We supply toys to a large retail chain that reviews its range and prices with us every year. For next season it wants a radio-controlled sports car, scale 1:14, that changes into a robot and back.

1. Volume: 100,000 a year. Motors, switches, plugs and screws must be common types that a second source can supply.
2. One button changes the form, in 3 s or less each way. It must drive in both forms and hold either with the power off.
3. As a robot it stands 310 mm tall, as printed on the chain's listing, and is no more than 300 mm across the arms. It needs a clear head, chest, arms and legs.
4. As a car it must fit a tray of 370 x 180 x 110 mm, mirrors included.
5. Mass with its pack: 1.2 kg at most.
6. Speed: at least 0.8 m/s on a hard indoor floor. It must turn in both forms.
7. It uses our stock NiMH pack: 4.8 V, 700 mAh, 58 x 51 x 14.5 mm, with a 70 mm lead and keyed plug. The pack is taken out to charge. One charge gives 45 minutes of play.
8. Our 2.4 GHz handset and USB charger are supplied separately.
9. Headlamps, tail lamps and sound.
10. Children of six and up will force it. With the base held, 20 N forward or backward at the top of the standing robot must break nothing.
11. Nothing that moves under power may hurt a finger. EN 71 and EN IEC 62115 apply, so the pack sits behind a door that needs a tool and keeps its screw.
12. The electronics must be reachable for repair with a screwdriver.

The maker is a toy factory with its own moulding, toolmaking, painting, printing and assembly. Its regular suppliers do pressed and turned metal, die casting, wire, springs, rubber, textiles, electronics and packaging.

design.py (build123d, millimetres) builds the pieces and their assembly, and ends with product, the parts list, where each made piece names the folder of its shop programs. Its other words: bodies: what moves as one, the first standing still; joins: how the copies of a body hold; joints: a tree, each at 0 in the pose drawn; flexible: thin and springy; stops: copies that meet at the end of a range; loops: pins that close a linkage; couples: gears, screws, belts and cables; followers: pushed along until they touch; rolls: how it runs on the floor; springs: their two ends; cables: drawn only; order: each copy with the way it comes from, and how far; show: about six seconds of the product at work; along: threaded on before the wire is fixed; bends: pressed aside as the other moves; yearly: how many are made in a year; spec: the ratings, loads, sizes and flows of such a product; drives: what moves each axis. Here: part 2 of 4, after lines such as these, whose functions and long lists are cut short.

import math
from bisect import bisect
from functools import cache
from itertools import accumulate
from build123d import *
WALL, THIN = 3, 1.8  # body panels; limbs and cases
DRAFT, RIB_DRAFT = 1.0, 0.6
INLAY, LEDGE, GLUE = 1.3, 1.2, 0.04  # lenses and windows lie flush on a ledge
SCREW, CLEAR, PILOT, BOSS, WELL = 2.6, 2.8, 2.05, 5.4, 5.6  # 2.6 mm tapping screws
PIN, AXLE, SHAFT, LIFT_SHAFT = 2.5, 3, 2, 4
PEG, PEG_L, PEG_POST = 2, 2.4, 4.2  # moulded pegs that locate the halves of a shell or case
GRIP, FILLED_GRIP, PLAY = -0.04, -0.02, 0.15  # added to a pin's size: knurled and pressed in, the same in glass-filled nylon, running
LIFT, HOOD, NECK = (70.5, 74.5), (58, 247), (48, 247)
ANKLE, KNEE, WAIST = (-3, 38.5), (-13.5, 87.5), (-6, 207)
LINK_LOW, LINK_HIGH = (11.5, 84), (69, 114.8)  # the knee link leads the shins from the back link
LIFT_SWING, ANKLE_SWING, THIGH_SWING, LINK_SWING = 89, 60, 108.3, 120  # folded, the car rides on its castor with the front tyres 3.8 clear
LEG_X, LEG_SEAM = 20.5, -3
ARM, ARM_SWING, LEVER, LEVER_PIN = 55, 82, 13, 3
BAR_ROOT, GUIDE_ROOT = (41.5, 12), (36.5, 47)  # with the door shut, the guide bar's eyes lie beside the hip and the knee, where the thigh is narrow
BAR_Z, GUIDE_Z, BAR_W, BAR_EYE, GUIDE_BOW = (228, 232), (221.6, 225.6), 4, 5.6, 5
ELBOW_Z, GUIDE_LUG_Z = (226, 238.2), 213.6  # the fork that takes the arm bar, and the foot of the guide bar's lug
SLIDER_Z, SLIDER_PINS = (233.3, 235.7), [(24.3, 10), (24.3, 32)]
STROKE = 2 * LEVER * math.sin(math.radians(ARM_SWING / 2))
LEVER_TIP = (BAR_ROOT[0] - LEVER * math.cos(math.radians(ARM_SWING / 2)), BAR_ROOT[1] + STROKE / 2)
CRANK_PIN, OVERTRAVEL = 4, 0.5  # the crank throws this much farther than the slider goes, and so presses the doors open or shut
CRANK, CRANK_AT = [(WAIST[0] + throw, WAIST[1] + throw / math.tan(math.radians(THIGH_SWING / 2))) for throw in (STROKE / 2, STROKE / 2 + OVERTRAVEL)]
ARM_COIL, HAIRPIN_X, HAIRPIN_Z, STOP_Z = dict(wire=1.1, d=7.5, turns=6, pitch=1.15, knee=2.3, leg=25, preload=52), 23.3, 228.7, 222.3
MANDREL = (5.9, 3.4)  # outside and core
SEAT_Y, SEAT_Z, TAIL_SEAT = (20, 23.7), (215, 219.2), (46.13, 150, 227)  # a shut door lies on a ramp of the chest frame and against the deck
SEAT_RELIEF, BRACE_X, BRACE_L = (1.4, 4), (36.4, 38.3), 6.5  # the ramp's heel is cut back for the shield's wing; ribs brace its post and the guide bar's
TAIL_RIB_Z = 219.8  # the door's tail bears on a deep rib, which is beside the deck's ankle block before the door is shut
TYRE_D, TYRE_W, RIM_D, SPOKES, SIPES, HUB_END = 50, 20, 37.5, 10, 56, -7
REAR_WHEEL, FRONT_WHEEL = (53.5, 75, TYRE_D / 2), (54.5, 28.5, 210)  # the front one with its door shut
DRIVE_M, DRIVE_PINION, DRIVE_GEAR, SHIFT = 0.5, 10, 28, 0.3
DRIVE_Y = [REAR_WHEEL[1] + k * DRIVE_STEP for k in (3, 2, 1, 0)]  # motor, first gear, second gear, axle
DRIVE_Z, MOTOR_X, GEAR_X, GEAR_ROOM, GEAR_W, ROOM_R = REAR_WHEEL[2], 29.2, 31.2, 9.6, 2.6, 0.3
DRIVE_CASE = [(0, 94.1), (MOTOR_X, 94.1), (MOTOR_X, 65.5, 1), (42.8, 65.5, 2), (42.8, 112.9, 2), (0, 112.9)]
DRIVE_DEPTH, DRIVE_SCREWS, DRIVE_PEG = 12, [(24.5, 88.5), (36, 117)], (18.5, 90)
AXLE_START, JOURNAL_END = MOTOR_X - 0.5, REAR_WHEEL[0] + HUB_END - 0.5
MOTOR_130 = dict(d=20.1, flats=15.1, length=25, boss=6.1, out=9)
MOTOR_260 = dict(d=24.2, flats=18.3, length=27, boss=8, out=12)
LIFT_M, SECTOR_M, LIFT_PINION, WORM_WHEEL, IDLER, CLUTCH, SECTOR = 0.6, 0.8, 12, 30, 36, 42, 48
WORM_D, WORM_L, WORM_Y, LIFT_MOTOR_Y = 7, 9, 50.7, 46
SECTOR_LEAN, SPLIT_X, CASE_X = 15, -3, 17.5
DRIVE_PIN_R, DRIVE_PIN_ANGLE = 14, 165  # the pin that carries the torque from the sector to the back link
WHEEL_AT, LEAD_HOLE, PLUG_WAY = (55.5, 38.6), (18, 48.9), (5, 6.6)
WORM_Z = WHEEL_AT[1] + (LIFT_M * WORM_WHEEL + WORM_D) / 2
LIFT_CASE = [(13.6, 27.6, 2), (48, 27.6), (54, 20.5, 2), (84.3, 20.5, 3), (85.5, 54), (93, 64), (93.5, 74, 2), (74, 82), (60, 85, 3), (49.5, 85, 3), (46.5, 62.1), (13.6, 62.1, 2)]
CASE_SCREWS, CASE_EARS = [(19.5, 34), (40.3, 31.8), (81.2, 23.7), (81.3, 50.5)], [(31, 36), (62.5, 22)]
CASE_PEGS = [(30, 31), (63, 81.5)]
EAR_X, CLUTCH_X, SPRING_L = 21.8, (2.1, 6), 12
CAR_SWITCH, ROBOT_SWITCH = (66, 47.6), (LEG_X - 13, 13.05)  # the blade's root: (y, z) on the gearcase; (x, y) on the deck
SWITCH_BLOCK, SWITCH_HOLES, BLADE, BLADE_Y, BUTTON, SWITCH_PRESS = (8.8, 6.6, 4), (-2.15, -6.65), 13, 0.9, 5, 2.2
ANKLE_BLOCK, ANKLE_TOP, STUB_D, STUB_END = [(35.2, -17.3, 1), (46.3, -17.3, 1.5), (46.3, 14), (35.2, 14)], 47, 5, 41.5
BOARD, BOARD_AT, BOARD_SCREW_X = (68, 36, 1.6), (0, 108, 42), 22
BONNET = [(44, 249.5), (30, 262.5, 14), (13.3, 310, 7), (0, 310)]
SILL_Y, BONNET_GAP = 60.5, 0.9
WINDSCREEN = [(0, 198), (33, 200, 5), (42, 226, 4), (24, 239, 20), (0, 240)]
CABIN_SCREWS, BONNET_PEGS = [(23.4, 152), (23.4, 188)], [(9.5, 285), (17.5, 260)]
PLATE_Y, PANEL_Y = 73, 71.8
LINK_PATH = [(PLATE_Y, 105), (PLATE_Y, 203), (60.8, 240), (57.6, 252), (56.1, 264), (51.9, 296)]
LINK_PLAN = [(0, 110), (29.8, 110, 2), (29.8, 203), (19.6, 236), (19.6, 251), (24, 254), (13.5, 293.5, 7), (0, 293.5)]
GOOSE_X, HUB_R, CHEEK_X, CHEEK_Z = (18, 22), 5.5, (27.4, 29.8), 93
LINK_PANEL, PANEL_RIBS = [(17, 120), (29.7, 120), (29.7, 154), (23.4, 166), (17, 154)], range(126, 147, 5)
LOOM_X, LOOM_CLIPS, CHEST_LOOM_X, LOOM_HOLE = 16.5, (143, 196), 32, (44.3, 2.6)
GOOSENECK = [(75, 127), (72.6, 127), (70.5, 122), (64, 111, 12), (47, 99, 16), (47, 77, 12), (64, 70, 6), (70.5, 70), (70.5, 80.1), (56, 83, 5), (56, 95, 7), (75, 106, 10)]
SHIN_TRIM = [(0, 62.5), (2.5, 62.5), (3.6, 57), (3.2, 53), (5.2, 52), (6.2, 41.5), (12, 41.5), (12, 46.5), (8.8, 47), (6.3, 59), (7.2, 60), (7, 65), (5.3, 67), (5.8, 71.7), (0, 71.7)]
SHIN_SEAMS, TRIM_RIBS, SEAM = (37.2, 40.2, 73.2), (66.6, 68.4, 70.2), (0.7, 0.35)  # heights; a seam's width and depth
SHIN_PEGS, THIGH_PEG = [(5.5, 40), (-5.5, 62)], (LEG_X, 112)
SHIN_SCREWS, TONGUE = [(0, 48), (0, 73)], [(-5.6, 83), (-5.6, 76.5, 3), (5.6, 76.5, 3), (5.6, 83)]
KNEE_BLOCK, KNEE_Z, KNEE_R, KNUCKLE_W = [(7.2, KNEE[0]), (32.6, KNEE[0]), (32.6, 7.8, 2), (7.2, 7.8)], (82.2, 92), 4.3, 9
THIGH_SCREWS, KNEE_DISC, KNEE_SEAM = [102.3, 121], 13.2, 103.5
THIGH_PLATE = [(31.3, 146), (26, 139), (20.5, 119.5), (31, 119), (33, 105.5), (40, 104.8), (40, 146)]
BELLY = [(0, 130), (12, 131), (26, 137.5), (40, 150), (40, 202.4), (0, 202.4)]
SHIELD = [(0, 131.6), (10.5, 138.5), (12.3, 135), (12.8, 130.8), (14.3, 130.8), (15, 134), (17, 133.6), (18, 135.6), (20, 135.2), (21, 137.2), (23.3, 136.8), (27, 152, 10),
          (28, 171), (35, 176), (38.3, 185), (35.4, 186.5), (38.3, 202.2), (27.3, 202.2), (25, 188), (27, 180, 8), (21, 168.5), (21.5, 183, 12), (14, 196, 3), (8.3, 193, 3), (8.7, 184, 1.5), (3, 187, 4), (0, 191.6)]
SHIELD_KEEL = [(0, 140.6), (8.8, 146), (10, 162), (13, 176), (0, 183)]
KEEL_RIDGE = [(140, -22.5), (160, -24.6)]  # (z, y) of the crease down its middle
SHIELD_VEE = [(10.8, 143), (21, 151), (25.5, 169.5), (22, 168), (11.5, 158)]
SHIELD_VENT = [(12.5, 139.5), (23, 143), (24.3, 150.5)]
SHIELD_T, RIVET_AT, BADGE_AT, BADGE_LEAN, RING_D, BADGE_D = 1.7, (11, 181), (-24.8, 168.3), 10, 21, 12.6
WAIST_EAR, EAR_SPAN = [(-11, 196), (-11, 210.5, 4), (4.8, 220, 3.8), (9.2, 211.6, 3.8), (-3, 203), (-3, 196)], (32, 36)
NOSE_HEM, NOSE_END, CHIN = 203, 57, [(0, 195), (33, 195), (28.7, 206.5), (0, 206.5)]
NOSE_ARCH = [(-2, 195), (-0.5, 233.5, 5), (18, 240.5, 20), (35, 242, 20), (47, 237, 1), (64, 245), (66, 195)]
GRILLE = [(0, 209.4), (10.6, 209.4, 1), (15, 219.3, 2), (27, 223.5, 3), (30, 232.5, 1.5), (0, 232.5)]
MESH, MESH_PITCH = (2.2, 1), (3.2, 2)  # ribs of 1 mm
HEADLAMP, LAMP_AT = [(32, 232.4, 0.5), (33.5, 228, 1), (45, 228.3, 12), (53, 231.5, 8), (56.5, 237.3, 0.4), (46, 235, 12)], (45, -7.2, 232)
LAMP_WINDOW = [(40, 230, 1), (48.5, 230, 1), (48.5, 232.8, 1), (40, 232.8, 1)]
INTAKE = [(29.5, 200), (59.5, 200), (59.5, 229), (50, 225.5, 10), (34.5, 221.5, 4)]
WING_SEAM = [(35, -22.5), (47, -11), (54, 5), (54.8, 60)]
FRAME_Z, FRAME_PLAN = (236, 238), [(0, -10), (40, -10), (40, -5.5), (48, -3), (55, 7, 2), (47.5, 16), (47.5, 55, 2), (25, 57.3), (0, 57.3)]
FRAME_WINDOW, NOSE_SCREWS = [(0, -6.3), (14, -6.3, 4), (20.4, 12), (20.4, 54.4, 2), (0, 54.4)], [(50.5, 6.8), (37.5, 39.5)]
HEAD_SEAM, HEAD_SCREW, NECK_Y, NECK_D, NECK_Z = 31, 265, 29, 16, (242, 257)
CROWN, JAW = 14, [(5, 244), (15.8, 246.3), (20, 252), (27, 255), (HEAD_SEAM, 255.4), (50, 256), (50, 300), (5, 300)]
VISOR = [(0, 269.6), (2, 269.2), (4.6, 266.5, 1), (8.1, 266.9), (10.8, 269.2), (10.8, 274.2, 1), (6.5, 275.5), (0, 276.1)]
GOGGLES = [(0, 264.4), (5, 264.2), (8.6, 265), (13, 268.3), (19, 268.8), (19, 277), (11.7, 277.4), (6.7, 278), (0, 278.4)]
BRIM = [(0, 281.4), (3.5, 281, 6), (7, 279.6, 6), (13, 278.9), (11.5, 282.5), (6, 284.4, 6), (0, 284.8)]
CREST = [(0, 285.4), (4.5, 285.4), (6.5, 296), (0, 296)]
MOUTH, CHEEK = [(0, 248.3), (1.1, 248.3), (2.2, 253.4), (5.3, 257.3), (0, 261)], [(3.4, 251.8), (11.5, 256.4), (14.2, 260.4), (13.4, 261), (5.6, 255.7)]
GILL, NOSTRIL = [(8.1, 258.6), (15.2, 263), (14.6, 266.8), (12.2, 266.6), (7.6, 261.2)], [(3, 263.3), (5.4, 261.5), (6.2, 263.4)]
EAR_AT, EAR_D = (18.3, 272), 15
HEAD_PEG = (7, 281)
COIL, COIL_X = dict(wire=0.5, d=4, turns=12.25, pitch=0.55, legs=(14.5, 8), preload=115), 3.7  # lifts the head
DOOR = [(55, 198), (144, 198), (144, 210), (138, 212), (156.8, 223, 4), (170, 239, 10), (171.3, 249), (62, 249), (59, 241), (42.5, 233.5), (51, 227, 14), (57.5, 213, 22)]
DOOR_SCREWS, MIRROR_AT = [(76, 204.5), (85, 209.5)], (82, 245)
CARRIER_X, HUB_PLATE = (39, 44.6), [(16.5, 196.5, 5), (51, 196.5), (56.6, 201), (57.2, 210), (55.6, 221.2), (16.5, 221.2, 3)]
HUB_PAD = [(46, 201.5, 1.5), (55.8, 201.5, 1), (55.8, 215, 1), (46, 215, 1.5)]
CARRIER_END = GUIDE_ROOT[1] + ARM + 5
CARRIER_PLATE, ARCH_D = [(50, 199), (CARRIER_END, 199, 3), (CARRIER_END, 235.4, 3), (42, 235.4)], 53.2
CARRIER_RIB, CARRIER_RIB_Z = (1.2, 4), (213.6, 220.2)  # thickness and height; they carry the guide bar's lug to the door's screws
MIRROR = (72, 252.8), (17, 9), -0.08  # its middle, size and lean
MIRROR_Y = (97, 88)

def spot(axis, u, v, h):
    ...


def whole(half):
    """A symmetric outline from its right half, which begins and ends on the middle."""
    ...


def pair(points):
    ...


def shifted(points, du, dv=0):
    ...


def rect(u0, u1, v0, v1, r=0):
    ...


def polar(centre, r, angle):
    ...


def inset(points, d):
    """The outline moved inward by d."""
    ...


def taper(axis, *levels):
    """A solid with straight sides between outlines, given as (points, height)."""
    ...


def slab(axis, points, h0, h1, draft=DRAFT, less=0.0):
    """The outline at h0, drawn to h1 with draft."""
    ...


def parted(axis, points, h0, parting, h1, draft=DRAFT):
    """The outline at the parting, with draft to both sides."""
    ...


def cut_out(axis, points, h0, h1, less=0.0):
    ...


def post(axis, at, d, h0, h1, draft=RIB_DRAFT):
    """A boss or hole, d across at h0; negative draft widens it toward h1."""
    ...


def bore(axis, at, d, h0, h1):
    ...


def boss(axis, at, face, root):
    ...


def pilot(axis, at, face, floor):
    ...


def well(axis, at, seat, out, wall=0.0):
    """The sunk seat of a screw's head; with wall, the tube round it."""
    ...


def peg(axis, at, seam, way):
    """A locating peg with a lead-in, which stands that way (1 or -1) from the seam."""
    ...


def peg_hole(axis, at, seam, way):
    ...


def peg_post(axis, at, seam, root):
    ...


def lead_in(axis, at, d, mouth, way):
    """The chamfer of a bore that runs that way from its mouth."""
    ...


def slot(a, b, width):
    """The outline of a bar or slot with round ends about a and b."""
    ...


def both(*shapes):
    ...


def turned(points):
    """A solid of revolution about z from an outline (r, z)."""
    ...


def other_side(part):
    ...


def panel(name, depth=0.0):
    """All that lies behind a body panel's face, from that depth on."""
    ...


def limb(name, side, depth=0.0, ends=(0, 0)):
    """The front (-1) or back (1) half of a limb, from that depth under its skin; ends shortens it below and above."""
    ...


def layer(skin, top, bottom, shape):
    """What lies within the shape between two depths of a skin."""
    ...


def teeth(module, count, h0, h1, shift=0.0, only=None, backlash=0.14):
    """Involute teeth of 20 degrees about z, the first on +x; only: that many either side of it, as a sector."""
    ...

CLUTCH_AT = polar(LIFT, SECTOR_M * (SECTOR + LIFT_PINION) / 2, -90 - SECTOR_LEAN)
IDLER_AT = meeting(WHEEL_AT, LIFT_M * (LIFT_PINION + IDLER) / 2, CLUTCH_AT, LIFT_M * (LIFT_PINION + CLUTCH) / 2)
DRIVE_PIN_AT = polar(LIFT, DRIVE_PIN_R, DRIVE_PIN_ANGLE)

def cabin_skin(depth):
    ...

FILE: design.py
def make_windscreen():
    with BuildPart() as screen:
        add(layer(cabin_skin, 0, INLAY - GLUE, cut_out("y", whole(WINDSCREEN), 55, 100, 0.1)))
    return screen.part


def link_y(z):
    """The front of the back link's plate at that height."""
    (y0, z0), (y1, z1) = next((a, b) for a, b in zip(LINK_PATH, LINK_PATH[1:]) if z <= b[1])
    return y0 + (y1 - y0) * (z - z0) / (z1 - z0)


def link_band(front, back):
    return cut_out("x", shifted(LINK_PATH, front) + shifted(LINK_PATH, back)[::-1], -40, 40)


def make_back_link():
    rim = LINK_PLAN[5:]
    with BuildPart() as link:
        add(link_band(0, 2) & cut_out("y", whole(LINK_PLAN), 40, 90))
        add([cut_out("y", window, 40, 90) for window in (rect(-12.5, 12.5, 238, 266, 2), rect(-7, 7, 174, 187, 2))], mode=Mode.SUBTRACT)  # room for the hinges of neck and knee link
        add((slab("y", whole([(0, rim[0][1]), *rim]), 59, 50.5) & link_band(-12, 1)) - slab("y", whole([(0, 240), (27.8, 240), *rim[1:]]), 50, 60, less=1.8))
        add(both(slab("y", rect(27.6, 29.4, 122, 195), PLATE_Y + 1, 80), slab("y", rect(19, 21.4, 122, 128), PLATE_Y + 1, 80), slab("y", rect(9, 11, 113, 192), PLATE_Y + 1, 82), *[slab("y", rect(-1, 10, z, z + 1.8), PLATE_Y + 1, 81.5) for z in (130, 160, 189)]))  # stiffening ribs
        add(both(link_band(1, 3.6) & slab("y", rect(12.7, 15, 186, 252), 57, 80, RIB_DRAFT)))  # beside the neck's window
        add(both(*[slab("y", rect(LOOM_X + s * 1.1, LOOM_X + s * 2.4, z, z + 5), PLATE_Y + 1, 78) for s in (1, -1) for z in LOOM_CLIPS]))
        add(both(slab("y", LINK_PANEL, PLATE_Y + 1, PANEL_Y) - cut_out("y", LINK_PANEL, 60, PLATE_Y + 2, 1.5), *[slab("y", rect(18, 29, z, z + 1.4), PLATE_Y + 1, PLATE_Y - 0.9) for z in PANEL_RIBS]))
        add(both(cut_out("y", rect(GOOSE_X[0] - 1.6, CHEEK_X[0] + 1, 100, 121.6), 60, 80)), mode=Mode.SUBTRACT)
        neck, across_ = cut_out("x", GOOSENECK, 0, 32), lambda x0, x1, z0: slab("y", rect(x0, x1, z0, 130), 46, 80, RIB_DRAFT)
        add(both((neck + bore("x", LIFT, 2 * HUB_R, 0, 32)) & across_(*GOOSE_X, 60), neck & across_(CHEEK_X[0] - 0.3, CHEEK_X[1], CHEEK_Z),
                 (neck & across_(sum(GOOSE_X) / 2, CHEEK_X[0] + 1, CHEEK_Z)) - cut_out("x", shifted(GOOSENECK, 3.2, -0.01), 0, 32)))  # the loom lies in this channel
        y, z = LINK_HIGH
        add(both(cut_out("x", [(PLATE_Y + 1, z - 4), (y - 3.3, z - 3.3, 3), (y - 3.3, z + 3.3, 3), (PLATE_Y + 1, z + 6)], 0, 9) & slab("y", rect(3.2, 6.2, 100, 130), PLATE_Y + 1, 60, RIB_DRAFT)))
        add(both(cut_out("x", slot(HOOD, (HOOD[0] + 6, HOOD[1]), 7), 15.3, 19.6) & link_band(-12, 1.5)))
        add([bore("x", LIFT, LIFT_SHAFT + FILLED_GRIP, -25, 25), bore("x", DRIVE_PIN_AT, AXLE + FILLED_GRIP, 0, 25), bore("x", HOOD, PIN + FILLED_GRIP, -25, 25),
             bore("x", LINK_HIGH, PIN + FILLED_GRIP, -8, 8), *both(post("x", LINK_HIGH, 2.7, 8, 32, -RIB_DRAFT))], mode=Mode.SUBTRACT)
        add([bore("y", p, CLEAR, 40, 90) for p in pair(CABIN_SCREWS)] + [bore("y", p, 2.6 + PLAY, 40, 90) for p in pair(BONNET_PEGS)], mode=Mode.SUBTRACT)
    return link.part


def make_knee_link():
    length = math.dist(LINK_LOW, LINK_HIGH)
    with BuildPart() as link:
        add(parted("z", slot((0, 0), (length, 0), 5.6), -2, 0, 2))
        add([post("z", (x, 0), 6.4, 0, s * 3) for x in (0, length) for s in (1, -1)])
        add([bore("z", (x, 0), PIN + PLAY, -4, 4) for x in (0, length)], mode=Mode.SUBTRACT)
    return link.part


# ---------------------------------------------------------------- legs

def shin_room(side, depth=THIN):
    return limb("shin", side, depth, (depth, -1))


def shin_seams(side):
    return [cut_out("y", rect(-16, 16, z, z + SEAM[0]), LEG_SEAM, LEG_SEAM + side * 15) - limb("shin", side, SEAM[1]) for z in SHIN_SEAMS]


def shin_stub(side):
    """Half of the axle on which the shin turns."""
    return bore("x", ANKLE, STUB_D, 11.6, STUB_END - LEG_X) & cut_out("y", rect(0, 30, 30, 50), LEG_SEAM, LEG_SEAM + side * 5)


def make_shin_front_left():
    faces = [LEG_SEAM, LEG_SEAM - 2.1]  # the upper screw passes through the knee yoke's tenon
    with BuildPart() as shin:
        add(limb("shin", -1))
        add([*shin_seams(-1), shin_room(-1)], mode=Mode.SUBTRACT)
        add([peg_post("y", p, LEG_SEAM, -15) & limb("shin", -1, THIN / 2) for p in SHIN_PEGS])
        add([shin_stub(-1), *[boss("y", p, y, -12.8) for p, y in zip(SHIN_SCREWS, faces)]])
        add([pilot("y", p, y, -12) for p, y in zip(SHIN_SCREWS, faces)], mode=Mode.SUBTRACT)
        add([cut_out("y", TONGUE, -20, -8, -0.2), *[peg_hole("y", p, LEG_SEAM, -1) for p in SHIN_PEGS]], mode=Mode.SUBTRACT)
    return shin.part


def make_shin_back_left():
    screws = SHIN_SCREWS
    with BuildPart() as shin:
        add(limb("shin", 1))
        add([*shin_seams(1), shin_room(1)], mode=Mode.SUBTRACT)
        add([peg_post("y", p, LEG_SEAM, 12) & limb("shin", 1, THIN / 2) for p in SHIN_PEGS])
        add([shin_stub(1), *[well("y", p, LEG_SEAM + THIN, 15, 1.3) & limb("shin", 1, THIN / 2) for p in screws]])
        add([well("y", p, LEG_SEAM + THIN, 15) for p in screws], mode=Mode.SUBTRACT)
        add([bore("y", p, CLEAR, -5, 5) for p in screws] + [cut_out("y", rect(-8, 8, 42, 80), -6, LEG_SEAM)], mode=Mode.SUBTRACT)
        add([peg("y", p, LEG_SEAM, -1) for p in SHIN_PEGS])
    return shin.part


def make_shin_front_right():
    return other_side(make_shin_front_left())


def make_shin_back_right():
    return other_side(make_shin_back_left())


def make_shin_trim():
    skin = lambda depth: limb("shin", -1, depth)
    with BuildPart() as trim:
        add(layer(skin, -1.1, -GLUE, cut_out("y", whole(SHIN_TRIM), -20, LEG_SEAM - 1)))
        add([layer(skin, -1.4, -0.6, cut_out("y", rect(-4.8, 4.8, z, z + 1), -20, LEG_SEAM - 1)) for z in TRIM_RIBS])
    return trim.part


def yoke_room(more=0.0):
    plan = [(9, -9.8), (14, -9.8), (14, -6.7), (27, -6.7), (27, -9.8), (30.8, -9.8), (30.8, 5.9), (9, 5.9)]
    return slab("z", plan, KNEE_Z[0] - 1, KNEE_Z[1] - 2 + more, less=-more)


def knuckle_gap():
    return slab("z", rect(LEG_X - KNUCKLE_W / 2 - 0.3, LEG_X + KNUCKLE_W / 2 + 0.3, -20, -7.7), KNEE_Z[1] + 1, KNEE_Z[0] + 0.7, RIB_DRAFT)


def make_knee_yoke():
    y, z = LINK_LOW
    with BuildPart() as yoke:
        add(both(parted("z", KNEE_BLOCK, KNEE_Z[0], KNEE[1], KNEE_Z[1]), bore("x", KNEE, 2 * KNEE_R, 0, 40) & parted("z", rect(7.4, KNEE_BLOCK[1][0] - 0.2, -20, 0), 82, KNEE[1], 93)))
        add(slab("z", rect(-7.6, 7.6, -4, 7.6), KNEE[1] - 1.2, KNEE[1] + 1.2))
        add(both(cut_out("x", [(3, z + 3.5), (y + 3.3, z + 3.3, 3), (y + 3.3, z - 3.3, 3), (y - 3.5, z - 3.3, 2)], 0, 9) & parted("z", rect(3.2, 6.1, 0, 20), 78, z, 90, RIB_DRAFT)))
        tongue = cut_out("y", shifted(TONGUE, LEG_X), -14, -10, -0.1) & slab("z", rect(LEG_X - 5.6, LEG_X + 5.6, -13.4, -10.6), 83, 75)
        add(both(tongue, slab("z", rect(LEG_X - 5.5, LEG_X + 5.5, -13.3, -6.8), KNEE_Z[0] + 1.6, KNEE_Z[0] - 0.6)))
        add(both(yoke_room(), knuckle_gap()), mode=Mode.SUBTRACT)
        add(both(slab("z", rect(LEG_X - 4.6, LEG_X + 4.6, LEG_SEAM - 2.25, LEG_SEAM + 0.15), KNEE_Z[1] - 1, 69, 0.55)))  # tenons that the shins are screwed to
        add(both(*[slab("z", rect(LEG_X + s * 2, LEG_X + s * 3.6, -7.2, 6.4), KNEE_Z[1] - 1, KNEE_Z[0] + 0.3, RIB_DRAFT) for s in (1, -1)]))  # webs that brace them
        add([bore("x", KNEE, PIN + FILLED_GRIP, -40, 40), bore("x", LINK_LOW, PIN + FILLED_GRIP, -8, 8), *both(bore("y", (LEG_X, SHIN_SCREWS[1][1]), CLEAR, -8, 0))], mode=Mode.SUBTRACT)
    return yoke.part


KNUCKLE_PATH = [(-12.5, 91), (-8.8, 95), (-6.5, 98), (-6.5, 107), (LEG_SEAM, 107), (LEG_SEAM, 96), (-7.9, 92.4), (-10, 89)]


def make_knuckle():
    with BuildPart() as knuckle:
        add([bore("x", KNEE, 2 * KNEE_R - 0.3, -KNUCKLE_W / 2, KNUCKLE_W / 2), cut_out("x", KNUCKLE_PATH, -KNUCKLE_W / 2, KNUCKLE_W / 2)])
        add(parted("y", rect(-KNUCKLE_W / 2, KNUCKLE_W / 2, 80, 110), -20, -10, 0, RIB_DRAFT), mode=Mode.INTERSECT)
        add([bore("x", KNEE, PIN + PLAY, -6, 6), bore("y", (0, THIGH_SCREWS[0]), CLEAR, -8, 0)], mode=Mode.SUBTRACT)
    return knuckle.part


def belly_skin(depth):
    return limb("belly", -1, depth)


def thigh_forms(depth):
    """Both thighs and the abdomen, from that depth under their skin; open below and above."""
    belly = belly_skin(depth) & slab("y", whole([(x, z + (depth + 1) * (z > 200 and depth > 0)) for x, z in BELLY]), LEG_SEAM + 1, -30, less=depth)
    return [belly, *both(limb("thigh", -1, depth, (-1 if depth else 0, depth)))]


def make_thigh_front():
    skin = lambda depth: limb("thigh", -1, depth)
    knee, upper = [(LEG_X, z) for z in THIGH_SCREWS]
    with BuildPart() as thigh:
        add(thigh_forms(0))
        add([*both(cut_out("y", rect(0, 40, KNEE_SEAM, KNEE_SEAM + SEAM[0]), -20, LEG_SEAM) - skin(SEAM[1])),
             cut_out("y", rect(-SEAM[0] / 2, SEAM[0] / 2, 190, 204), -30, -20) - belly_skin(SEAM[1])], mode=Mode.SUBTRACT)
        add(both(post("y", knee, KNEE_DISC + 2.4, -12, -18.4, 3), skin(-0.7) & cut_out("y", THIGH_PLATE, -20, LEG_SEAM)))
        for room in thigh_forms(THIN):
            add(room, mode=Mode.SUBTRACT)
        add(both(boss("y", knee, -6.55, -16.5), boss("y", upper, LEG_SEAM, -16), peg_post("y", THIGH_PEG, LEG_SEAM, -16.5)))
        add(both(cut_out("x", WAIST_EAR, 30, 40) & slab("y", rect(EAR_SPAN[0] - 0.1, EAR_SPAN[1] + 0.1, 190, 225), 8, -12, 0.55)))
        add(both(slab("y", rect(EAR_SPAN[0], 40, 195.9, 202.3), -20, -10, RIB_DRAFT) & belly_skin(THIN / 2)))  # the ears' roots
        add(both(pilot("y", knee, -6.55, -15.6), pilot("y", upper, LEG_SEAM, -15), peg_hole("y", THIGH_PEG, LEG_SEAM, -1), bore("y", knee, KNEE_DISC + 0.24, -20, -17.9)), mode=Mode.SUBTRACT)
        add(both(cut_out("y", rect(LEG_X - KNUCKLE_W / 2 - 0.2, LEG_X + KNUCKLE_W / 2 + 0.2, 88, 94.8, 1.5), -20, -8)), mode=Mode.SUBTRACT)
        add([bore("x", WAIST, PIN + GRIP, -40, 40), bore("x", CRANK_AT, CRANK_PIN + GRIP, -40, 40), *both(bore("y", RIVET_AT, 2.6 + PLAY, -30, -15))], mode=Mode.SUBTRACT)
    return thigh.part


def make_thigh_back():
    screws = pair([(LEG_X, z) for z in THIGH_SCREWS])
    with BuildPart() as thigh:
        add([*both(limb("hamstring", 1)), slab("y", rect(-16, 16, 130.5, 138, 1), LEG_SEAM, LEG_SEAM + 2.6)])
        add(both(limb("hamstring", 1, THIN, (-1, THIN))), mode=Mode.SUBTRACT)
        add([tube & room for p in screws for tube, room in [(well("y", p, LEG_SEAM + THIN, 15, 1.3), both(limb("hamstring", 1, THIN / 2))[p[0] < 0])]])
        add([well("y", p, LEG_SEAM + THIN, 15) for p in screws], mode=Mode.SUBTRACT)
        add([bore("y", p, CLEAR, -5, 5) for p in screws] + [cut_out("y", rect(-40, 40, 90, 140), -6, LEG_SEAM)], mode=Mode.SUBTRACT)
        add(both(peg_post("y", THIGH_PEG, LEG_SEAM, 6.3), peg("y", THIGH_PEG, LEG_SEAM, -1)))
    return thigh.part


def make_knee_disc():
    r = KNEE_DISC / 2
    with BuildPart() as disc:
        add(turned([(0, 0), (r, 0), (r - 0.1, 1.5), (r - 1.2, 1.7), (r - 1.5, 1.3), (r - 2.1, 1.3), (r - 2.4, 1.8), (0, 2)]))
    return disc.part


def badge_place():
    return Pos(0, *BADGE_AT) * Rot(90 + BADGE_LEAN, 0, 0)


def make_shield():
    front = lambda points: cut_out("y", points, -35, -8)
    with BuildPart() as shield:
        add([belly_skin(-SHIELD_T) & front(rect(-40, 40, 128, 203)), *both(slab("y", rect(29, 38.6, 174, 203), LEG_SEAM - 0.2, -11))])
        add([belly_skin(-SHIELD_T - 0.9) & front(whole(SHIELD_KEEL)), *both(belly_skin(-SHIELD_T - 0.5) & front(SHIELD_VEE))])
        add(taper("z", *[([(0, y), (12, y + 1.5), (12, y + 3), (-12, y + 3), (-12, y + 1.5)], z) for z, y in KEEL_RIDGE]) & front(whole(SHIELD_KEEL)))
        add(slab("y", whole(SHIELD), LEG_SEAM, -32, RIB_DRAFT), mode=Mode.INTERSECT)
        add([bore("y", (0, BADGE_AT[1]), RING_D + 0.6, -20, -30) & badge_place() * bore("z", (0, 0), 30, -8, 0), *both(post("y", RIVET_AT, 6, -23, -27.3, 8))])
        add([belly_skin(-GLUE), badge_place() * bore("z", (0, 0), RING_D + 0.3, 0, 5), *both(front(SHIELD_VENT) - belly_skin(-1), post("y", RIVET_AT, 3.2, -27.4, -26.5, 30))], mode=Mode.SUBTRACT)
        add(both(cut_out("y", rect(EAR_SPAN[0] - 2, EAR_SPAN[1] + 0.2, 195.8, 205), -11.2, 0), cut_out("y", rect(36, 40, 200, 205), -7, 0)), mode=Mode.SUBTRACT)
        add(both(bore("y", RIVET_AT, 2.6, -26, -21.5)))  # pegs
    return shield.part


def make_ring():
    r = RING_D / 2
    with BuildPart() as ring:
        add(turned([(2.6, 0), (r, 0), (r - 0.3, 2.2, 1.6), (BADGE_D / 2 + 0.3, 2.9), (BADGE_D / 2 + 0.05, 1.6), (2.6, 1.6)]))
    return ring.part


def make_badge():
    r = BADGE_D / 2
    with BuildPart() as badge:
        add(turned([(0, 0.2), (2.5, 0.2), (2.55, 1.6 + GLUE), (r, 1.6 + GLUE), (r - 0.1, 3.7), (r - 0.9, 3.7), (r - 1.1, 3.3), (0, 3.6)]))
    return badge.part


# ---------------------------------------------------------------- chest

def nose_skin(depth):
    return panel("nose", depth)


def in_front(points, less=0.0):
    return cut_out("y", points, -40, -2.5, less)


def nose_limit():
    """The nose's plan, less the opening that the bonnet fills."""
    reach = HOOD[0] + HOOD[1]
    opening = whole([(0, 70), (47, 70), (47, 54.8), (BONNET[0][0] - 0.8, 54.7), *[(x, reach - z, *r) for x, z, *r in BONNET[1:]]])
    return slab("z", rect(-70, 70, -40, NOSE_END + 0.7), NOSE_HEM, 260, 0.8) - cut_out("z", opening, 190, 270, -BONNET_GAP)


def front_arches():
    return [cut_out("x", NOSE_ARCH, 45, 75), cut_out("x", NOSE_ARCH, -75, -45)]


def make_nose():
    with BuildPart() as nose:
        add(nose_skin(0) & nose_limit())
        add(nose_skin(WALL), mode=Mode.SUBTRACT)
        add([boss("z", p, FRAME_Z[1], 256) & nose_skin(WALL / 2) for p in pair(NOSE_SCREWS)])
        add([pilot("z", p, FRAME_Z[1], 256) & nose_skin(WALL - 0.8) for p in pair(NOSE_SCREWS)], mode=Mode.SUBTRACT)
        add(front_arches(), mode=Mode.SUBTRACT)
        add([shape - nose_skin(1) for shape in both(in_front(INTAKE))], mode=Mode.SUBTRACT)
        add(in_front(whole(CHIN)) - nose_skin(1.6), mode=Mode.SUBTRACT)
        add([shape - nose_skin(INLAY) for shape in (in_front(whole(GRILLE)), *both(in_front(HEADLAMP)))], mode=Mode.SUBTRACT)
        add(both(in_front(LAMP_WINDOW)), mode=Mode.SUBTRACT)
        add([seam - nose_skin(0.3) for seam in both(cut_out("z", WING_SEAM + shifted(WING_SEAM, 0.7)[::-1], 238.4, 260))], mode=Mode.SUBTRACT)
    return nose.part


def within(points, u, v):
    """Whether a point lies inside an outline."""
    return sum((a[1] > v) != (b[1] > v) and u < a[0] + (b[0] - a[0]) * (v - a[1]) / (b[1] - a[1]) for a, b in zip(points, points[1:] + points[:1])) % 2


def make_grille():
    field, (w, h) = inset(whole(GRILLE), LEDGE + 0.7), MESH
    cells = [(i * MESH_PITCH[0], GRILLE[0][1] + 2.2 + (j + i % 2 / 2) * MESH_PITCH[1]) for i in range(-9, 10) for j in range(11)]
    cells = [shifted(rect(-w / 2, w / 2, -h / 2, h / 2), *c) for c in cells]
    with BuildPart() as grille:
        add(layer(nose_skin, -0.7, INLAY - GLUE, in_front(whole(GRILLE), 0.1)))
        add(in_front(whole(GRILLE), LEDGE + 0.6) - nose_skin(0), mode=Mode.SUBTRACT)  # leaves the bead round it
        add([in_front(cell) for cell in cells if all(within(field, *p[:2]) for p in cell)], mode=Mode.SUBTRACT)
    return grille.part


def make_headlamp_left():
    with BuildPart() as lens:
        add(layer(nose_skin, 0, INLAY - GLUE, in_front(HEADLAMP, 0.1)))
    return lens.part


def make_headlamp_right():
    return other_side(make_headlamp_left())


def lug(profile, x0, x1, z0, z1):
    """An upright plate with that side outline, with draft from z0 to z1."""
    return cut_out("x", profile, x0 - 1, x1 + 1) & slab("z", rect(x0, x1, -60, 90), z0, z1, 0.55)


def seat_window():
    """The way through the frame's plate to the top of a door's ramp."""
    return cut_out("z", rect(CARRIER_X[0] - 0.3, 44.4, SEAT_Y[0] + 0.15, SEAT_Y[1] - 0.15), SEAT_Z[0] + 0.6, 240)

def make_chest_frame():
    (low, top), face, (toe, ramp) = FRAME_Z, CARRIER_X[0] - 0.03, SEAT_Z
    seat = [(36.2, top - 1), (36.5, toe + SEAT_RELIEF[1]), (36.5 + SEAT_RELIEF[0], toe), (44.2, toe), (44.2, toe + 1.2), (face + 1.4, ramp), (face, ramp), (face - 0.2, top - 1)]
    (wy, wz), (hy, hz), (ny, nz), (lx, ly, lz) = WAIST, HOOD, NECK, LAMP_AT
    pad = ny + (COIL["d"] + COIL["wire"]) / 2
    with BuildPart() as frame:
        add(slab("z", whole(FRAME_PLAN), low, top))
        add(cut_out("z", whole(FRAME_WINDOW), low, top), mode=Mode.SUBTRACT)
        add(both(seat_window()), mode=Mode.SUBTRACT)
        add(both(cut_out("y", seat, 0, 40) & slab("z", rect(30, 50, *SEAT_Y), top, toe, 0.55)))
        add(both(*[slab("z", rect(*BRACE_X, y, y + BRACE_L), low + 1, GUIDE_Z[1] + 0.6, 0.55) for y in (SEAT_Y[1] - 1, GUIDE_ROOT[1])]))
        add(slab("z", rect(-22.9, 22.9, 54.4, 57.2), low + 1, 241.5))
        add(slab("z", [(-4.4, pad - 1.2), (-3.4, pad - 1.2), (-3.4, pad), (4.4, pad), (4.4, 55), (-4.4, 55)], 239, 241.4))  # the head spring bears on this, and a lip keeps its leg there
        add(both(lug([(-9.95, top), (3, top), (wy + 3.8, wz - 3.7, 3.5), (wy - 3.55, wz - 3.7, 3.3)], 36.3, 40.1, top, 200),
                 lug([(52, low), (57.2, low), (hy + 3.2, hz - 1), (hy + 3, hz + 3, 2.9), (hy - 3.2, hz + 3, 2.9)], 19.9, 23, low, 252),
                 lug([(ny - 8, nz - 2), (ny - 3, nz - 2), (ny - 1, nz - 2.8), (54.3, nz - 2.8), (54.4, 239), (57.1, 239), (57, nz), (ny + 2.8, nz + 2.8, 2.7), (ny - 8, nz + 1, 1)], 8.2, 11.3, 238, 252),
                 slab("z", rect(39, lx + 3.4, ly - 2, ly), lz + 3.6, lz - 2)))
        add(cut_out("x", [(-11, top - 1.2), (-8, top), (-11, top)], -45, 45), mode=Mode.SUBTRACT)  # passes under the nose
        add(both(*[slab("z", rect(CHEST_LOOM_X + s * 1.1, CHEST_LOOM_X + s * 2.4, 30, 35), top - 1, top + 2.6) for s in (1, -1)]))  # clips of the loom
        add(both(post("z", BAR_ROOT, BOSS, low + 1, BAR_Z[1] + 0.2, DRAFT), post("z", GUIDE_ROOT, BOSS, low + 1, GUIDE_Z[1] + 0.2, DRAFT), *[post("z", p, BOSS, top - 1, top + 2.3, 2) for p in (BAR_ROOT, *SLIDER_PINS)]))
        add([hole for p in pair(SLIDER_PINS) for hole in (bore("z", p, PIN + GRIP, 220, 245), post("z", p, PIN + 0.02, low + 1.4, 220, -RIB_DRAFT))], mode=Mode.SUBTRACT)
        add(both(post("z", GUIDE_ROOT, PIN + 0.08, GUIDE_Z[1] + 0.2, 234, 0.55), post("z", BAR_ROOT, PIN + 0.08, BAR_Z[1] + 0.2, top + 2.3, 0.55)), mode=Mode.SUBTRACT)  # the knurls bite over the whole depth
        add([bore("z", p, CLEAR, low, top) for p in pair(NOSE_SCREWS)], mode=Mode.SUBTRACT)
        add(both(cut_out("z", slot(LOOM_HOLE, (LOOM_HOLE[0], LOOM_HOLE[1] + 2.5), 3.8), low, top)), mode=Mode.SUBTRACT)
        add([bore("x", WAIST, PIN + PLAY, -45, 45), bore("x", HOOD, PIN + PLAY, -25, 25), bore("x", NECK, PIN + GRIP, -15, 15)], mode=Mode.SUBTRACT)
        add(both(cut_out("y", slot((lx, lz), (lx, lz - 8), 3 + PLAY), ly - 3, ly + 1)), mode=Mode.SUBTRACT)  # seats of the 3 mm lamps
    return frame.part


def make_slider():
    (x, y), (low, top), pin, end, cheek = LEVER_TIP, SLIDER_Z, CRANK[0], SLIDER_PINS[1][1] + STROKE + 3.6, HAIRPIN_X - 0.75
    plan = [(0, pin - 8.6), (12, pin - 8.6, 8), (23, pin - 4.9), (28, pin - 1.8, 2), (28, y - 10), (35.2, y - 3.2), (35.2, y + 3.2, 1), (28, y + 4.5), (28, end, 2), (20, end, 2), (20, pin + 2, 3), (10, pin - 4.8, 6), (0, pin - 4.8)]
    with BuildPart() as slider:
        add(slab("z", whole(plan), top, low))  # bowed, to pass the head even when the doors are held open
        add(cut_out("x", [(pin - 8.7, top - 1.4), (pin - 1.5, top), (pin - 8.7, top)], -40, 40), mode=Mode.SUBTRACT)  # passes under the nose
        add(both(lug([(pin - 4.6, low + 0.5), (pin - 2.8, STOP_Z - 1.5, 1.5), (pin + 2.8, STOP_Z - 1.5, 1.5), (pin + 4.6, low + 0.5)], 20.1, cheek, low + 0.5, STOP_Z - 2.1)))
        add(both(post("x", (pin, HAIRPIN_Z), MANDREL[0], cheek - 1, EAR_SPAN[0] + 1, 0.55), slab("x", shifted(rect(-1.9, 1.9, -1.1, 1.1, 0.8), pin, STOP_Z), cheek - 1, EAR_SPAN[0] - 0.5, 0.55)))  # the spring's mandrel and stop
        add(both(post("x", (pin, HAIRPIN_Z), MANDREL[1], EAR_SPAN[0] + 1, HAIRPIN_X, 0.55)), mode=Mode.SUBTRACT)
        add(both(*[cut_out("z", slot((gx, gy + 0.05), (gx, gy + STROKE + 0.3), PIN + PLAY), low - 1, top + 1) for gx, gy in SLIDER_PINS]), mode=Mode.SUBTRACT)  # their front ends stop the open doors
        add(both(*[taper("z", *[(slot((gx, gy + 0.05), (gx, gy + STROKE + 0.3), PIN + PLAY + 0.6 - 2 * h), low + h) for h in (0, 0.4)]) for gx, gy in SLIDER_PINS]), mode=Mode.SUBTRACT)  # lead-ins for the pins
        add(both(cut_out("z", slot((x + 0.4, y), (BAR_ROOT[0] - LEVER - 0.3, y), LEVER_PIN + PLAY), low - 1, top + 1)), mode=Mode.SUBTRACT)
    return slider.part


def make_arm_spring():
    """Its ends cross under the coil, so that spreading the legs winds it tighter."""
    r, high, wire, knee = ARM_COIL["d"] / 2, ARM_COIL["turns"] * ARM_COIL["pitch"], ARM_COIL["wire"], ARM_COIL["knee"]
    coil = Edge.make_helix(ARM_COIL["pitch"], high, r).rotate(Axis.Z, -90)
    with BuildPart() as spring:
        add(Solid.sweep(Face(Wire.make_circle(wire / 2, Plane(coil @ 0, z_dir=coil % 0))), Wire([coil]), is_frenet=True))
        for end, way in ((coil @ 0, -(coil % 0)), (coil @ 1, coil % 1)):
            bend = Edge.make_tangent_arc(end, way, end + (way - Vector(0, 1, 0)) * knee)
            leg = Edge.make_line(bend @ 1, ((bend @ 1).X, -ARM_COIL["leg"], (bend @ 1).Z))
            add(Solid.sweep(Face(Wire.make_circle(wire / 2, Plane(end, z_dir=way))), Wire([bend, leg])))
    return spring.part


def make_arm_bar_left():
    """Along y from its root, as it lies with the door shut."""
    (low, top), middle = BAR_Z, sum(BAR_Z) / 2
    tip = polar((0, 0), LEVER, 180 + ARM_SWING / 2)
    with BuildPart() as bar:
        add([parted("z", slot((0, 0), end, BAR_W), low, middle, top) for end in ((0, ARM), tip)])
        add([post("z", (0, y), BAR_EYE, middle, z, DRAFT) for y in (0, ARM) for z in BAR_Z])
        add(bore("z", tip, LEVER_PIN, middle, SLIDER_Z[1]))
        add([bore("z", (0, y), PIN + PLAY, low, top) for y in (0, ARM)], mode=Mode.SUBTRACT)
    return bar.part


def make_arm_bar_right():
    return other_side(make_arm_bar_left())


def make_guide_bar():
    """Bowed outward, to pass the thigh when the door is shut."""
    half, w = (GUIDE_Z[1] - GUIDE_Z[0]) / 2, BAR_W / 2
    path = [(0, 0), (GUIDE_BOW, 6), (GUIDE_BOW, ARM - 6), (0, ARM)]
    with BuildPart() as bar:
        add(parted("z", [(x + w, y - 0.8 * (1 if y < ARM / 2 else -1), 4 * (x > 0)) for x, y in path] + [(x - w, y + 0.8 * (1 if y < ARM / 2 else -1), 2 * (x > 0)) for x, y in path[::-1]], -half, 0, half))
        add([post("z", (0, y), BAR_EYE, 0, z, DRAFT) for y in (0, ARM) for z in (half, -half)])
        add([bore("z", (0, y), PIN + PLAY, -half, half) for y in (0, ARM)], mode=Mode.SUBTRACT)
    return bar.part


# ---------------------------------------------------------------- arms, as they lie with the doors shut

def door_skin(depth):
    return panel("door", depth)


def make_door_left():
    face, (my, mz), (sx, sy, sz) = CARRIER_X[1] + 2, MIRROR_AT, TAIL_SEAT
    lead = [(sx - 1, sz), (sx, sz), (sx + 0.1, TAIL_RIB_Z + 1.7), (sx + 1.8, TAIL_RIB_Z), (sx - 1, TAIL_RIB_Z)]  # the rib's edge leans with the block's draft, and has a lead-in
    with BuildPart() as door:
        add(layer(door_skin, 0, WALL, cut_out("x", DOOR, 45, 70)))
        ribs = [rect(60, 130, 198.3, 200), rect(128.3, 130, 198.3, 209), rect(92, 130, 207.4, 209), rect(92, TAIL_SEAT[1], 226, 227.6)]
        add([slab("x", rib, 66, 56, RIB_DRAFT) & door_skin(WALL / 2) for rib in ribs])
        add(post("x", (sy, sz), 3.8, sx + 1, 66, -RIB_DRAFT) & door_skin(WALL / 2))
        add((slab("x", rect(sy - 0.8, sy + 0.8, TAIL_RIB_Z, sz + 1), 66, sx, RIB_DRAFT) - cut_out("y", lead, sy - 1, sy + 1)) & door_skin(WALL / 2))
        add([boss("x", p, face, 70) & door_skin(WALL / 2) for p in DOOR_SCREWS])
        add([pilot("x", p, face, 70) & door_skin(WALL + 0.2) for p in DOOR_SCREWS], mode=Mode.SUBTRACT)
        add(cut_out("x", rect(my - 1.5, my + 1.5, mz - 1.8, mz + 1.8), 50, 70, -PLAY / 2), mode=Mode.SUBTRACT)  # takes the mirror's stalk
    return door.part


def make_door_right():
    return other_side(make_door_left())


def mirror_form(depth):
    back, front = MIRROR_Y
    (x, z), (w, h), lean = MIRROR
    levels = ((1, back + (0.5 if depth else 0)), (0.96, back - 3), (0.82, front + 3), (0.5, front + depth))
    ring = lambda f, y: Wire([Edge.make_ellipse(f * (w / 2 - depth), f * (h / 2 - depth), Plane((x, y, z), x_dir=(1, 0, lean), z_dir=(0, 1, 0)))])
    return Solid.make_loft([ring(f, y) for f, y in levels])


def make_mirror_left():
    my, mz = MIRROR_AT
    back, front = MIRROR_Y
    stalk = [(57.5, mz - 1.8), (62.5, mz - 1.8), (68.6, mz + 5), (68.6, mz + 9), (64.8, mz + 9), (64.8, mz + 5.6), (61.5, mz + 1.8), (57.5, mz + 1.8)]
    with BuildPart() as mirror_:
        add(mirror_form(0))
        add([cut_out("y", stalk, my - 1.5, my + 1.5), slab("y", rect(65, 68.4, mz + 5, mz + 8.8, 1), front + 4.5, my - 1.2, 2)])
        add(mirror_form(1.3), mode=Mode.SUBTRACT)
    return mirror_.part


def make_mirror_right():
    return other_side(make_mirror_left())


def wheel_room():
    return post("x", FRONT_WHEEL[1:], ARCH_D, CARRIER_X[0], 70, -RIB_DRAFT)


def guide_lug_pocket(depth=0.0):
    y = GUIDE_ROOT[1] + ARM
    return slab("x", rect(y - 2, y + 2, GUIDE_LUG_Z + THIN, GUIDE_Z[0] - 2), CARRIER_X[1] + 2.1, GUIDE_ROOT[0] + 3.2 - depth, less=-depth)


def make_carrier_left():
    (inner, outer), hub = CARRIER_X, FRONT_WHEEL[1:]
    bar, guide = (BAR_ROOT[0], BAR_ROOT[1] + ARM), (GUIDE_ROOT[0], GUIDE_ROOT[1] + ARM)
    with BuildPart() as carrier:
        add([slab("x", HUB_PLATE, outer - 0.6, inner), (cut_out("x", HUB_PLATE, outer - 0.6, outer + 1) & cut_out("x", CARRIER_PLATE, 40, 50, 0.1)) - wheel_room()])
        add(slab("x", HUB_PLATE, outer, inner + 2, less=THIN) & wheel_room(), mode=Mode.SUBTRACT)
        add(slab("x", CARRIER_PLATE, outer + 2, outer) - wheel_room())
        add([slab("x", rect(DOOR_SCREWS[0][0], CARRIER_END - 1, z, z + CARRIER_RIB[0]), outer + 1.5, outer + 2 + CARRIER_RIB[1], RIB_DRAFT) for z in CARRIER_RIB_Z])
        add((post("x", hub, 57, outer + 1, 60) - wheel_room()) & slab("x", [(50, 199.1), (62, 199.1), (62, 235.3), (42.2, 235.3)], outer, 60, RIB_DRAFT))  # wheel arch
        add([post("x", hub, 7, inner + 1, FRONT_WHEEL[0] + HUB_END - 0.15), slab("x", HUB_PAD, inner + 0.5, inner - 1.5, 10)])
        for (x, y), z0, z1 in ((bar, BAR_Z[1] + 0.15, ELBOW_Z[1]), (bar, ELBOW_Z[0], BAR_Z[0] - 0.15), (guide, GUIDE_LUG_Z, GUIDE_Z[0] - 0.15)):
            add(cut_out("z", [(outer + 2, y - 4), (outer + 2, y + 4), (x - 3.2, y + 3.2, 3), (x - 3.2, y - 3.2, 3)], z0, z1) & slab("x", rect(y - 5, y + 5, z0, z1), outer + 2, 30, 0.55))
            add(bore("z", (x, y), PIN + GRIP, z0, z1), mode=Mode.SUBTRACT)
        add([guide_lug_pocket(), cut_out("x", rect(SEAT_Y[0] - 0.6, SEAT_Y[1] + 0.6, SEAT_Z[0] - 0.5, SEAT_Z[1] + 0.03), inner - 1, inner + 2.1)], mode=Mode.SUBTRACT)  # the ramp enters here
        add([bore("x", hub, AXLE + PLAY, 30, 50), *[bore("x", p, CLEAR, 40, 50) for p in DOOR_SCREWS]], mode=Mode.SUBTRACT)
    return carrier.part


def make_carrier_right():
    return other_side(make_carrier_left())


# ---------------------------------------------------------------- head

def face_skin(depth):
    return limb("head", -1, depth)


def on_face(points, less=0.0):
    """A recess in the mask."""
    return slab("y", points, 9, HEAD_SEAM - 1, RIB_DRAFT, less)


def raised(points, height):
    return face_skin(-height) & slab("y", whole(points), HEAD_SEAM + 1, 5, RIB_DRAFT, -0.2)


def helmet_ears(side):
    x, z = EAR_AT
    ear = turned([(0, x - 3.4), (EAR_D / 2, x - 3.4), (EAR_D / 2 - 0.4, x - 1.2), (EAR_D / 2 - 1.8, x - 0.9), (EAR_D / 2 - 2.2, x - 0.4), (0, x)])
    return both(Pos(0, HEAD_SEAM, z) * Rot(0, 90, 0) * ear & cut_out("y", rect(0, 30, 250, 290), HEAD_SEAM, HEAD_SEAM + side * 10))


def above_jaw():
    return cut_out("x", JAW, -25, 25)


def make_mask():
    screw = (0, HEAD_SCREW)
    with BuildPart() as face:
        add(face_skin(0))
        add([raised(GOGGLES, 0.8), raised(BRIM, 1.8), raised(CREST, 0.6)])
        add(above_jaw(), mode=Mode.INTERSECT)
        add([shape - Pos(0, 0.7, 0) * face_skin(0) for shape in (on_face(whole(MOUTH)), *both(*map(on_face, (CHEEK, GILL, NOSTRIL))))], mode=Mode.SUBTRACT)
        add(helmet_ears(-1))
        add([face_skin(0.1) & on_face(rect(-w, w, z, z + 0.9)) for w, z in ((2.3, 251.6), (3.6, 253.6), (5.2, 255.6))])  # bars of the mouthpiece
        add([face_skin(2), on_face(whole(VISOR)) - face_skin(0.9)], mode=Mode.SUBTRACT)
        add([shape & face_skin(1.3) for shape in (boss("y", screw, HEAD_SEAM - 2.5, 5), *both(peg_post("y", HEAD_PEG, HEAD_SEAM, 5)))])
        add([pilot("y", screw, HEAD_SEAM - 2.5, 14.2), *both(peg_hole("y", HEAD_PEG, HEAD_SEAM, -1))], mode=Mode.SUBTRACT)
    return face.part


def make_visor():
    with BuildPart() as visor:
        add(layer(face_skin, -0.3, 0.9 - GLUE, on_face(whole(VISOR), 0.1)))
    return visor.part


def make_helmet():
    screw = (0, HEAD_SCREW)
    with BuildPart() as helmet:
        add([limb("head", 1), *helmet_ears(1)])
        add(above_jaw(), mode=Mode.INTERSECT)
        add(limb("head", 1, 2), mode=Mode.SUBTRACT)
        add(well("y", screw, HEAD_SEAM + THIN, 50, 1.3) & limb("head", 1, 1))
        add([well("y", screw, HEAD_SEAM + THIN, 50), bore("y", screw, CLEAR, 25, 40), cut_out("y", rect(-8, 8, 258, 272), 25, HEAD_SEAM)], mode=Mode.SUBTRACT)
        add([*[shape & limb("head", 1, 1) for shape in both(peg_post("y", HEAD_PEG, HEAD_SEAM, 50))], *both(peg("y", HEAD_PEG, HEAD_SEAM, -1))])
    return helmet.part


def make_neck():
    (low, top), (y, z), at = NECK_Z, NECK, (0, NECK_Y)
    cheek = [(NECK_Y + 2, low), (y - 3, low), (y + 2.7, z - 2.9, 2.6), (y + 2.7, z + 2.7, 2.6), (NECK_Y + 2, z + 2.7)]
    with BuildPart() as neck:
        add(post("z", at, NECK_D, low, top, DRAFT))
        add([post("z", polar(at, NECK_D / 2 - 0.3, -90 + a), 2.6, low, top - 2) for a in (-66, -22, 22, 66)])  # sinews
        add(both(lug(cheek, 4.8, 8, low, 252), slab("z", rect(7, 11, y - 8, y - 4), low, z - 2)))  # the pegs stop under the frame's beaks
        add(post("z", at, NECK_D - 2 * THIN, low, top - THIN, DRAFT), mode=Mode.SUBTRACT)
        add(slab("z", rect(-4, 4, HEAD_SEAM - 2.55, HEAD_SEAM + 0.05, 0), top - 1, HEAD_SCREW + 3.5, 0.55))
        add(slab("z", rect(2.4, 4.6, NECK_Y + 4, NECK_Y + 10), low - 1, z + (COIL["d"] + COIL["wire"]) / 2), mode=Mode.SUBTRACT)  # the spring's leg lies in this
        add([bore("x", NECK, PIN + PLAY, -10, 10), bore("y", (0, HEAD_SCREW), CLEAR, 25, 35)], mode=Mode.SUBTRACT)
    return neck.part


# ---------------------------------------------------------------- drives

def drive_half(side):
    """The lower (-1) or upper (1) half of the case that holds both wheel drives."""
    z, (motor, first, second, axle) = DRIVE_Z, DRIVE_Y
    far, floor, flats = z + side * DRIVE_DEPTH, z + side * (DRIVE_DEPTH - THIN), MOTOR_130["flats"] / 2 + 0.12
    rear = MOTOR_X - MOTOR_130["length"] - 0.1
    with BuildPart() as half:
        add(slab("z", whole(DRIVE_CASE), z, far, RIB_DRAFT))
        add(both(*[slab("z", ear, z, z + side * 2) for ear in (rect(15.5, 30, 85.4, 95, 2), rect(32.5, 39.5, 110, 120.5, 2))]))
        add(both(bore("x", (axle, z), 7.2, 42, JOURNAL_END) & slab("z", rect(41, JOURNAL_END, axle - 5, axle + 5), z, far)))  # the wheel's journal runs on the plain length between the axle's knurls
        add([slab("z", rect(-MOTOR_X, MOTOR_X, motor - flats, motor + flats), z, floor, RIB_DRAFT, -0.05),
             *both(slab("z", rect(GEAR_X - 0.2, GEAR_X + GEAR_ROOM + 0.2, axle - 7.8, motor + flats, ROOM_R), z, floor, RIB_DRAFT))], mode=Mode.SUBTRACT)
        add(both(*[slab("z", rect(rear - 1.6, rear, motor + s * 3.6, motor + s * (flats + 0.5)), floor + side * 0.5, z, RIB_DRAFT) for s in (1, -1)]))  # behind the motors
        add(both(bore("x", (motor, z), MOTOR_130["boss"] + PLAY, 28, GEAR_X), bore("x", (axle, z), AXLE + PLAY, 28, JOURNAL_END),
                 *[bore("x", (y, z), SHAFT + 0.04, 29.95, 42.05) for y in (first, second)]), mode=Mode.SUBTRACT)
        add([bore("z", p, CLEAR, z - 3, z + 3) for p in pair(DRIVE_SCREWS)], mode=Mode.SUBTRACT)
        if side < 0:
            add(both(peg("z", DRIVE_PEG, z, 1)))
        else:
            add(both(peg_hole("z", DRIVE_PEG, z, 1)), mode=Mode.SUBTRACT)
            screws = pair([(BOARD_SCREW_X, BOARD_AT[1])])
            add([*[boss("z", p, BOARD_AT[2], far - 0.5) for p in screws], *both(post("z", (17.5, 98), 3.6, far - 0.5, BOARD_AT[2]))])
            add([*[pilot("z", p, BOARD_AT[2], floor - 0.1) for p in screws], cut_out("z", rect(-2.3, 2.3, motor - 7, motor + 3, 1), floor, far)], mode=Mode.SUBTRACT)
    return half.part


def make_drive_case():
    return drive_half(-1)


def make_drive_cover():
    return drive_half(1)


def make_motor_pinion():
    with BuildPart() as pinion:
        add(teeth(DRIVE_M, DRIVE_PINION, 0, GEAR_W + 0.8, SHIFT))
        add(bore("z", (0, 0), SHAFT - 0.04, 0, GEAR_ROOM), mode=Mode.SUBTRACT)
    return pinion.part


def cluster(start):
    """A wheel and its pinion, with a hub that fills the gearcase's width."""
    end = min(start + GEAR_W + 3.8, GEAR_ROOM)
    with BuildPart() as gear:
        add([teeth(DRIVE_M, DRIVE_GEAR, start, start + GEAR_W, -SHIFT), teeth(DRIVE_M, DRIVE_PINION, start + GEAR_W, end, SHIFT)])
        add(post("z", (0, 0), 3.9, start, 0, DRAFT) if start else post("z", (0, 0), 3.9, end, GEAR_ROOM, DRAFT))
        add(bore("z", (0, 0), SHAFT + PLAY, 0, GEAR_ROOM), mode=Mode.SUBTRACT)
    return gear.part


def make_first_gear():
    return cluster(0)


def make_second_gear():
    return cluster(3.2)


def make_axle_gear():
    with BuildPart() as gear:
        add(teeth(DRIVE_M, DRIVE_GEAR, GEAR_ROOM - 3.2, GEAR_ROOM, -SHIFT))
        add(bore("z", (0, 0), AXLE + GRIP, 0, GEAR_ROOM), mode=Mode.SUBTRACT)
    return gear.part


def drive_pin_way():
    """The curved slot in which the drive pin swings, with room at both ends."""
    start, sweep, wide = DRIVE_PIN_ANGLE - 4, LIFT_SWING + 8, AXLE + 0.6
    at = lambda r, angle: spot("x", *polar(LIFT, r, angle), CASE_X - 2)
    arcs = [[at(DRIVE_PIN_R + s * wide / 2, start + sweep * k / 2) for k in range(3)] for s in (1, -1)]
    ends = [(arcs[0][k], spot("x", *polar(polar(LIFT, DRIVE_PIN_R, a), wide / 2, a + turn), CASE_X - 2), arcs[1][k]) for k, a, turn in ((0, start, -90), (2, start + sweep, 90))]
    return Solid.extrude(Face(Wire([Edge.make_three_point_arc(*points) for points in arcs + ends])), (3, 0, 0))


def lift_half(side):
    """The right (-1) or left (1) half of the lift's gearcase."""
    face, wall, left, (wide, high) = side * CASE_X, side * (CASE_X - 1.7), side > 0, PLUG_WAY
    motor_rear, low = LIFT_MOTOR_Y - MOTOR_260["length"] - 0.1, WORM_Z - MOTOR_260["flats"] / 2 - 0.1
    rib = lambda *size: slab("x", rect(*size), wall + side * 0.5, SPLIT_X, RIB_DRAFT)
    hubs = [(WHEEL_AT, 4.6, -1.3), (IDLER_AT, 4.6, 6.4)] if left else [(WHEEL_AT, 4.6, -9.7), (IDLER_AT, 4.6, -9.2), (CLUTCH_AT, 6.4, CLUTCH_X[0] - SPRING_L - 1.2), (LIFT, 7.6, 4.8)]
    with BuildPart() as half:
        add(slab("x", LIFT_CASE, SPLIT_X, face, RIB_DRAFT))
        add([slab("x", rect(y - 3.6, y + 3.6, z, z + 2), face - side * 0.5, side * (EAR_X + 3.4), 0.55) for y, z in CASE_EARS])
        add(slab("x", LIFT_CASE, SPLIT_X, wall, RIB_DRAFT, 1.6), mode=Mode.SUBTRACT)
        add([rib(LIFT_MOTOR_Y, LIFT_MOTOR_Y + 1.7, low - 1, 61.4), rib(14.4, LIFT_MOTOR_Y - 3, low - 1.6, low), rib(14.4, motor_rear, 43.4, 45.1), rib(14.4, motor_rear, 56.8, 58.5)])  # the motor's cradle
        add([post("x", p, d, end, wall + side * 0.5, -RIB_DRAFT if d > 5 else -0.55) for p, d, end in hubs])
        add([boss("x", p, SPLIT_X, wall + side * 0.5) for p in CASE_SCREWS] + [peg_post("x", p, SPLIT_X, wall + side * 0.5) for p in CASE_PEGS])
        add([(peg_hole if left else peg)("x", p, SPLIT_X, 1) for p in CASE_PEGS], mode=Mode.SUBTRACT if left else Mode.ADD)
        add([pilot("x", p, SPLIT_X, wall) if left else post("x", p, CLEAR, SPLIT_X, face, -0.55) for p in CASE_SCREWS], mode=Mode.SUBTRACT)
        add([bore("x", WHEEL_AT, SHAFT + 0.02, -15.1, 5.1), bore("x", IDLER_AT, SHAFT + 0.02, -13.1, 11.1), bore("x", CLUTCH_AT, AXLE + PLAY, -20, 20)], mode=Mode.SUBTRACT)
        add([lead_in("x", p, SHAFT if d < 5 else AXLE if d < 7 else LIFT_SHAFT, end, side) for p, d, end in hubs], mode=Mode.SUBTRACT)
        add(bore("x", LIFT, 9 + PLAY, 10, 20) if left else post("x", LIFT, LIFT_SHAFT + PLAY, face, 5, -0.55), mode=Mode.SUBTRACT)
        add([bore("y", (SPLIT_X, WORM_Z), MOTOR_260["boss"] + PLAY, LIFT_MOTOR_Y - 1, LIFT_MOTOR_Y + 3), cut_out("x", shifted(rect(-wide / 2, wide / 2, -high / 2, high / 2, 1), *LEAD_HOLE), -CASE_X - 1, -CASE_X + 1.7),
             bore("x", WHEEL_AT, LIFT_M * (WORM_WHEEL + 3), SPLIT_X - 1.7, SPLIT_X + 1.7)], mode=Mode.SUBTRACT)
        add([cut_out("z", slot((side * EAR_X, y), (side * 30, y), CLEAR), z - 1, z + 3) for y, z in CASE_EARS], mode=Mode.SUBTRACT)
        if left:
            add(post("x", CLUTCH_AT, LIFT_M * (CLUTCH + 2) + 0.5, CLUTCH_X[1] + 0.8, SPLIT_X, -0.55), mode=Mode.SUBTRACT)  # the worm wheel's hub is relieved for the clutch gear's teeth
            add([drive_pin_way(), lead_in("x", CLUTCH_AT, AXLE + PLAY, wall, 1), lead_in("x", LIFT, 9 + PLAY, wall, 1)], mode=Mode.SUBTRACT)
            add([bore("x", (CAR_SWITCH[0] - x, CAR_SWITCH[1]), PEG - PLAY, face - 0.5, face + 3) for x in SWITCH_HOLES])
    return half.part


def make_lift_case():
    return lift_half(-1)


def make_lift_cover():
    return lift_half(1)


WORM_LEAD, WORM_OUT, WORM_ROOT = math.pi * LIFT_M, WORM_D + 2 * LIFT_M, WORM_D - 2.5 * LIFT_M
WORM_GAP = 0.5  # the groove's width at its root
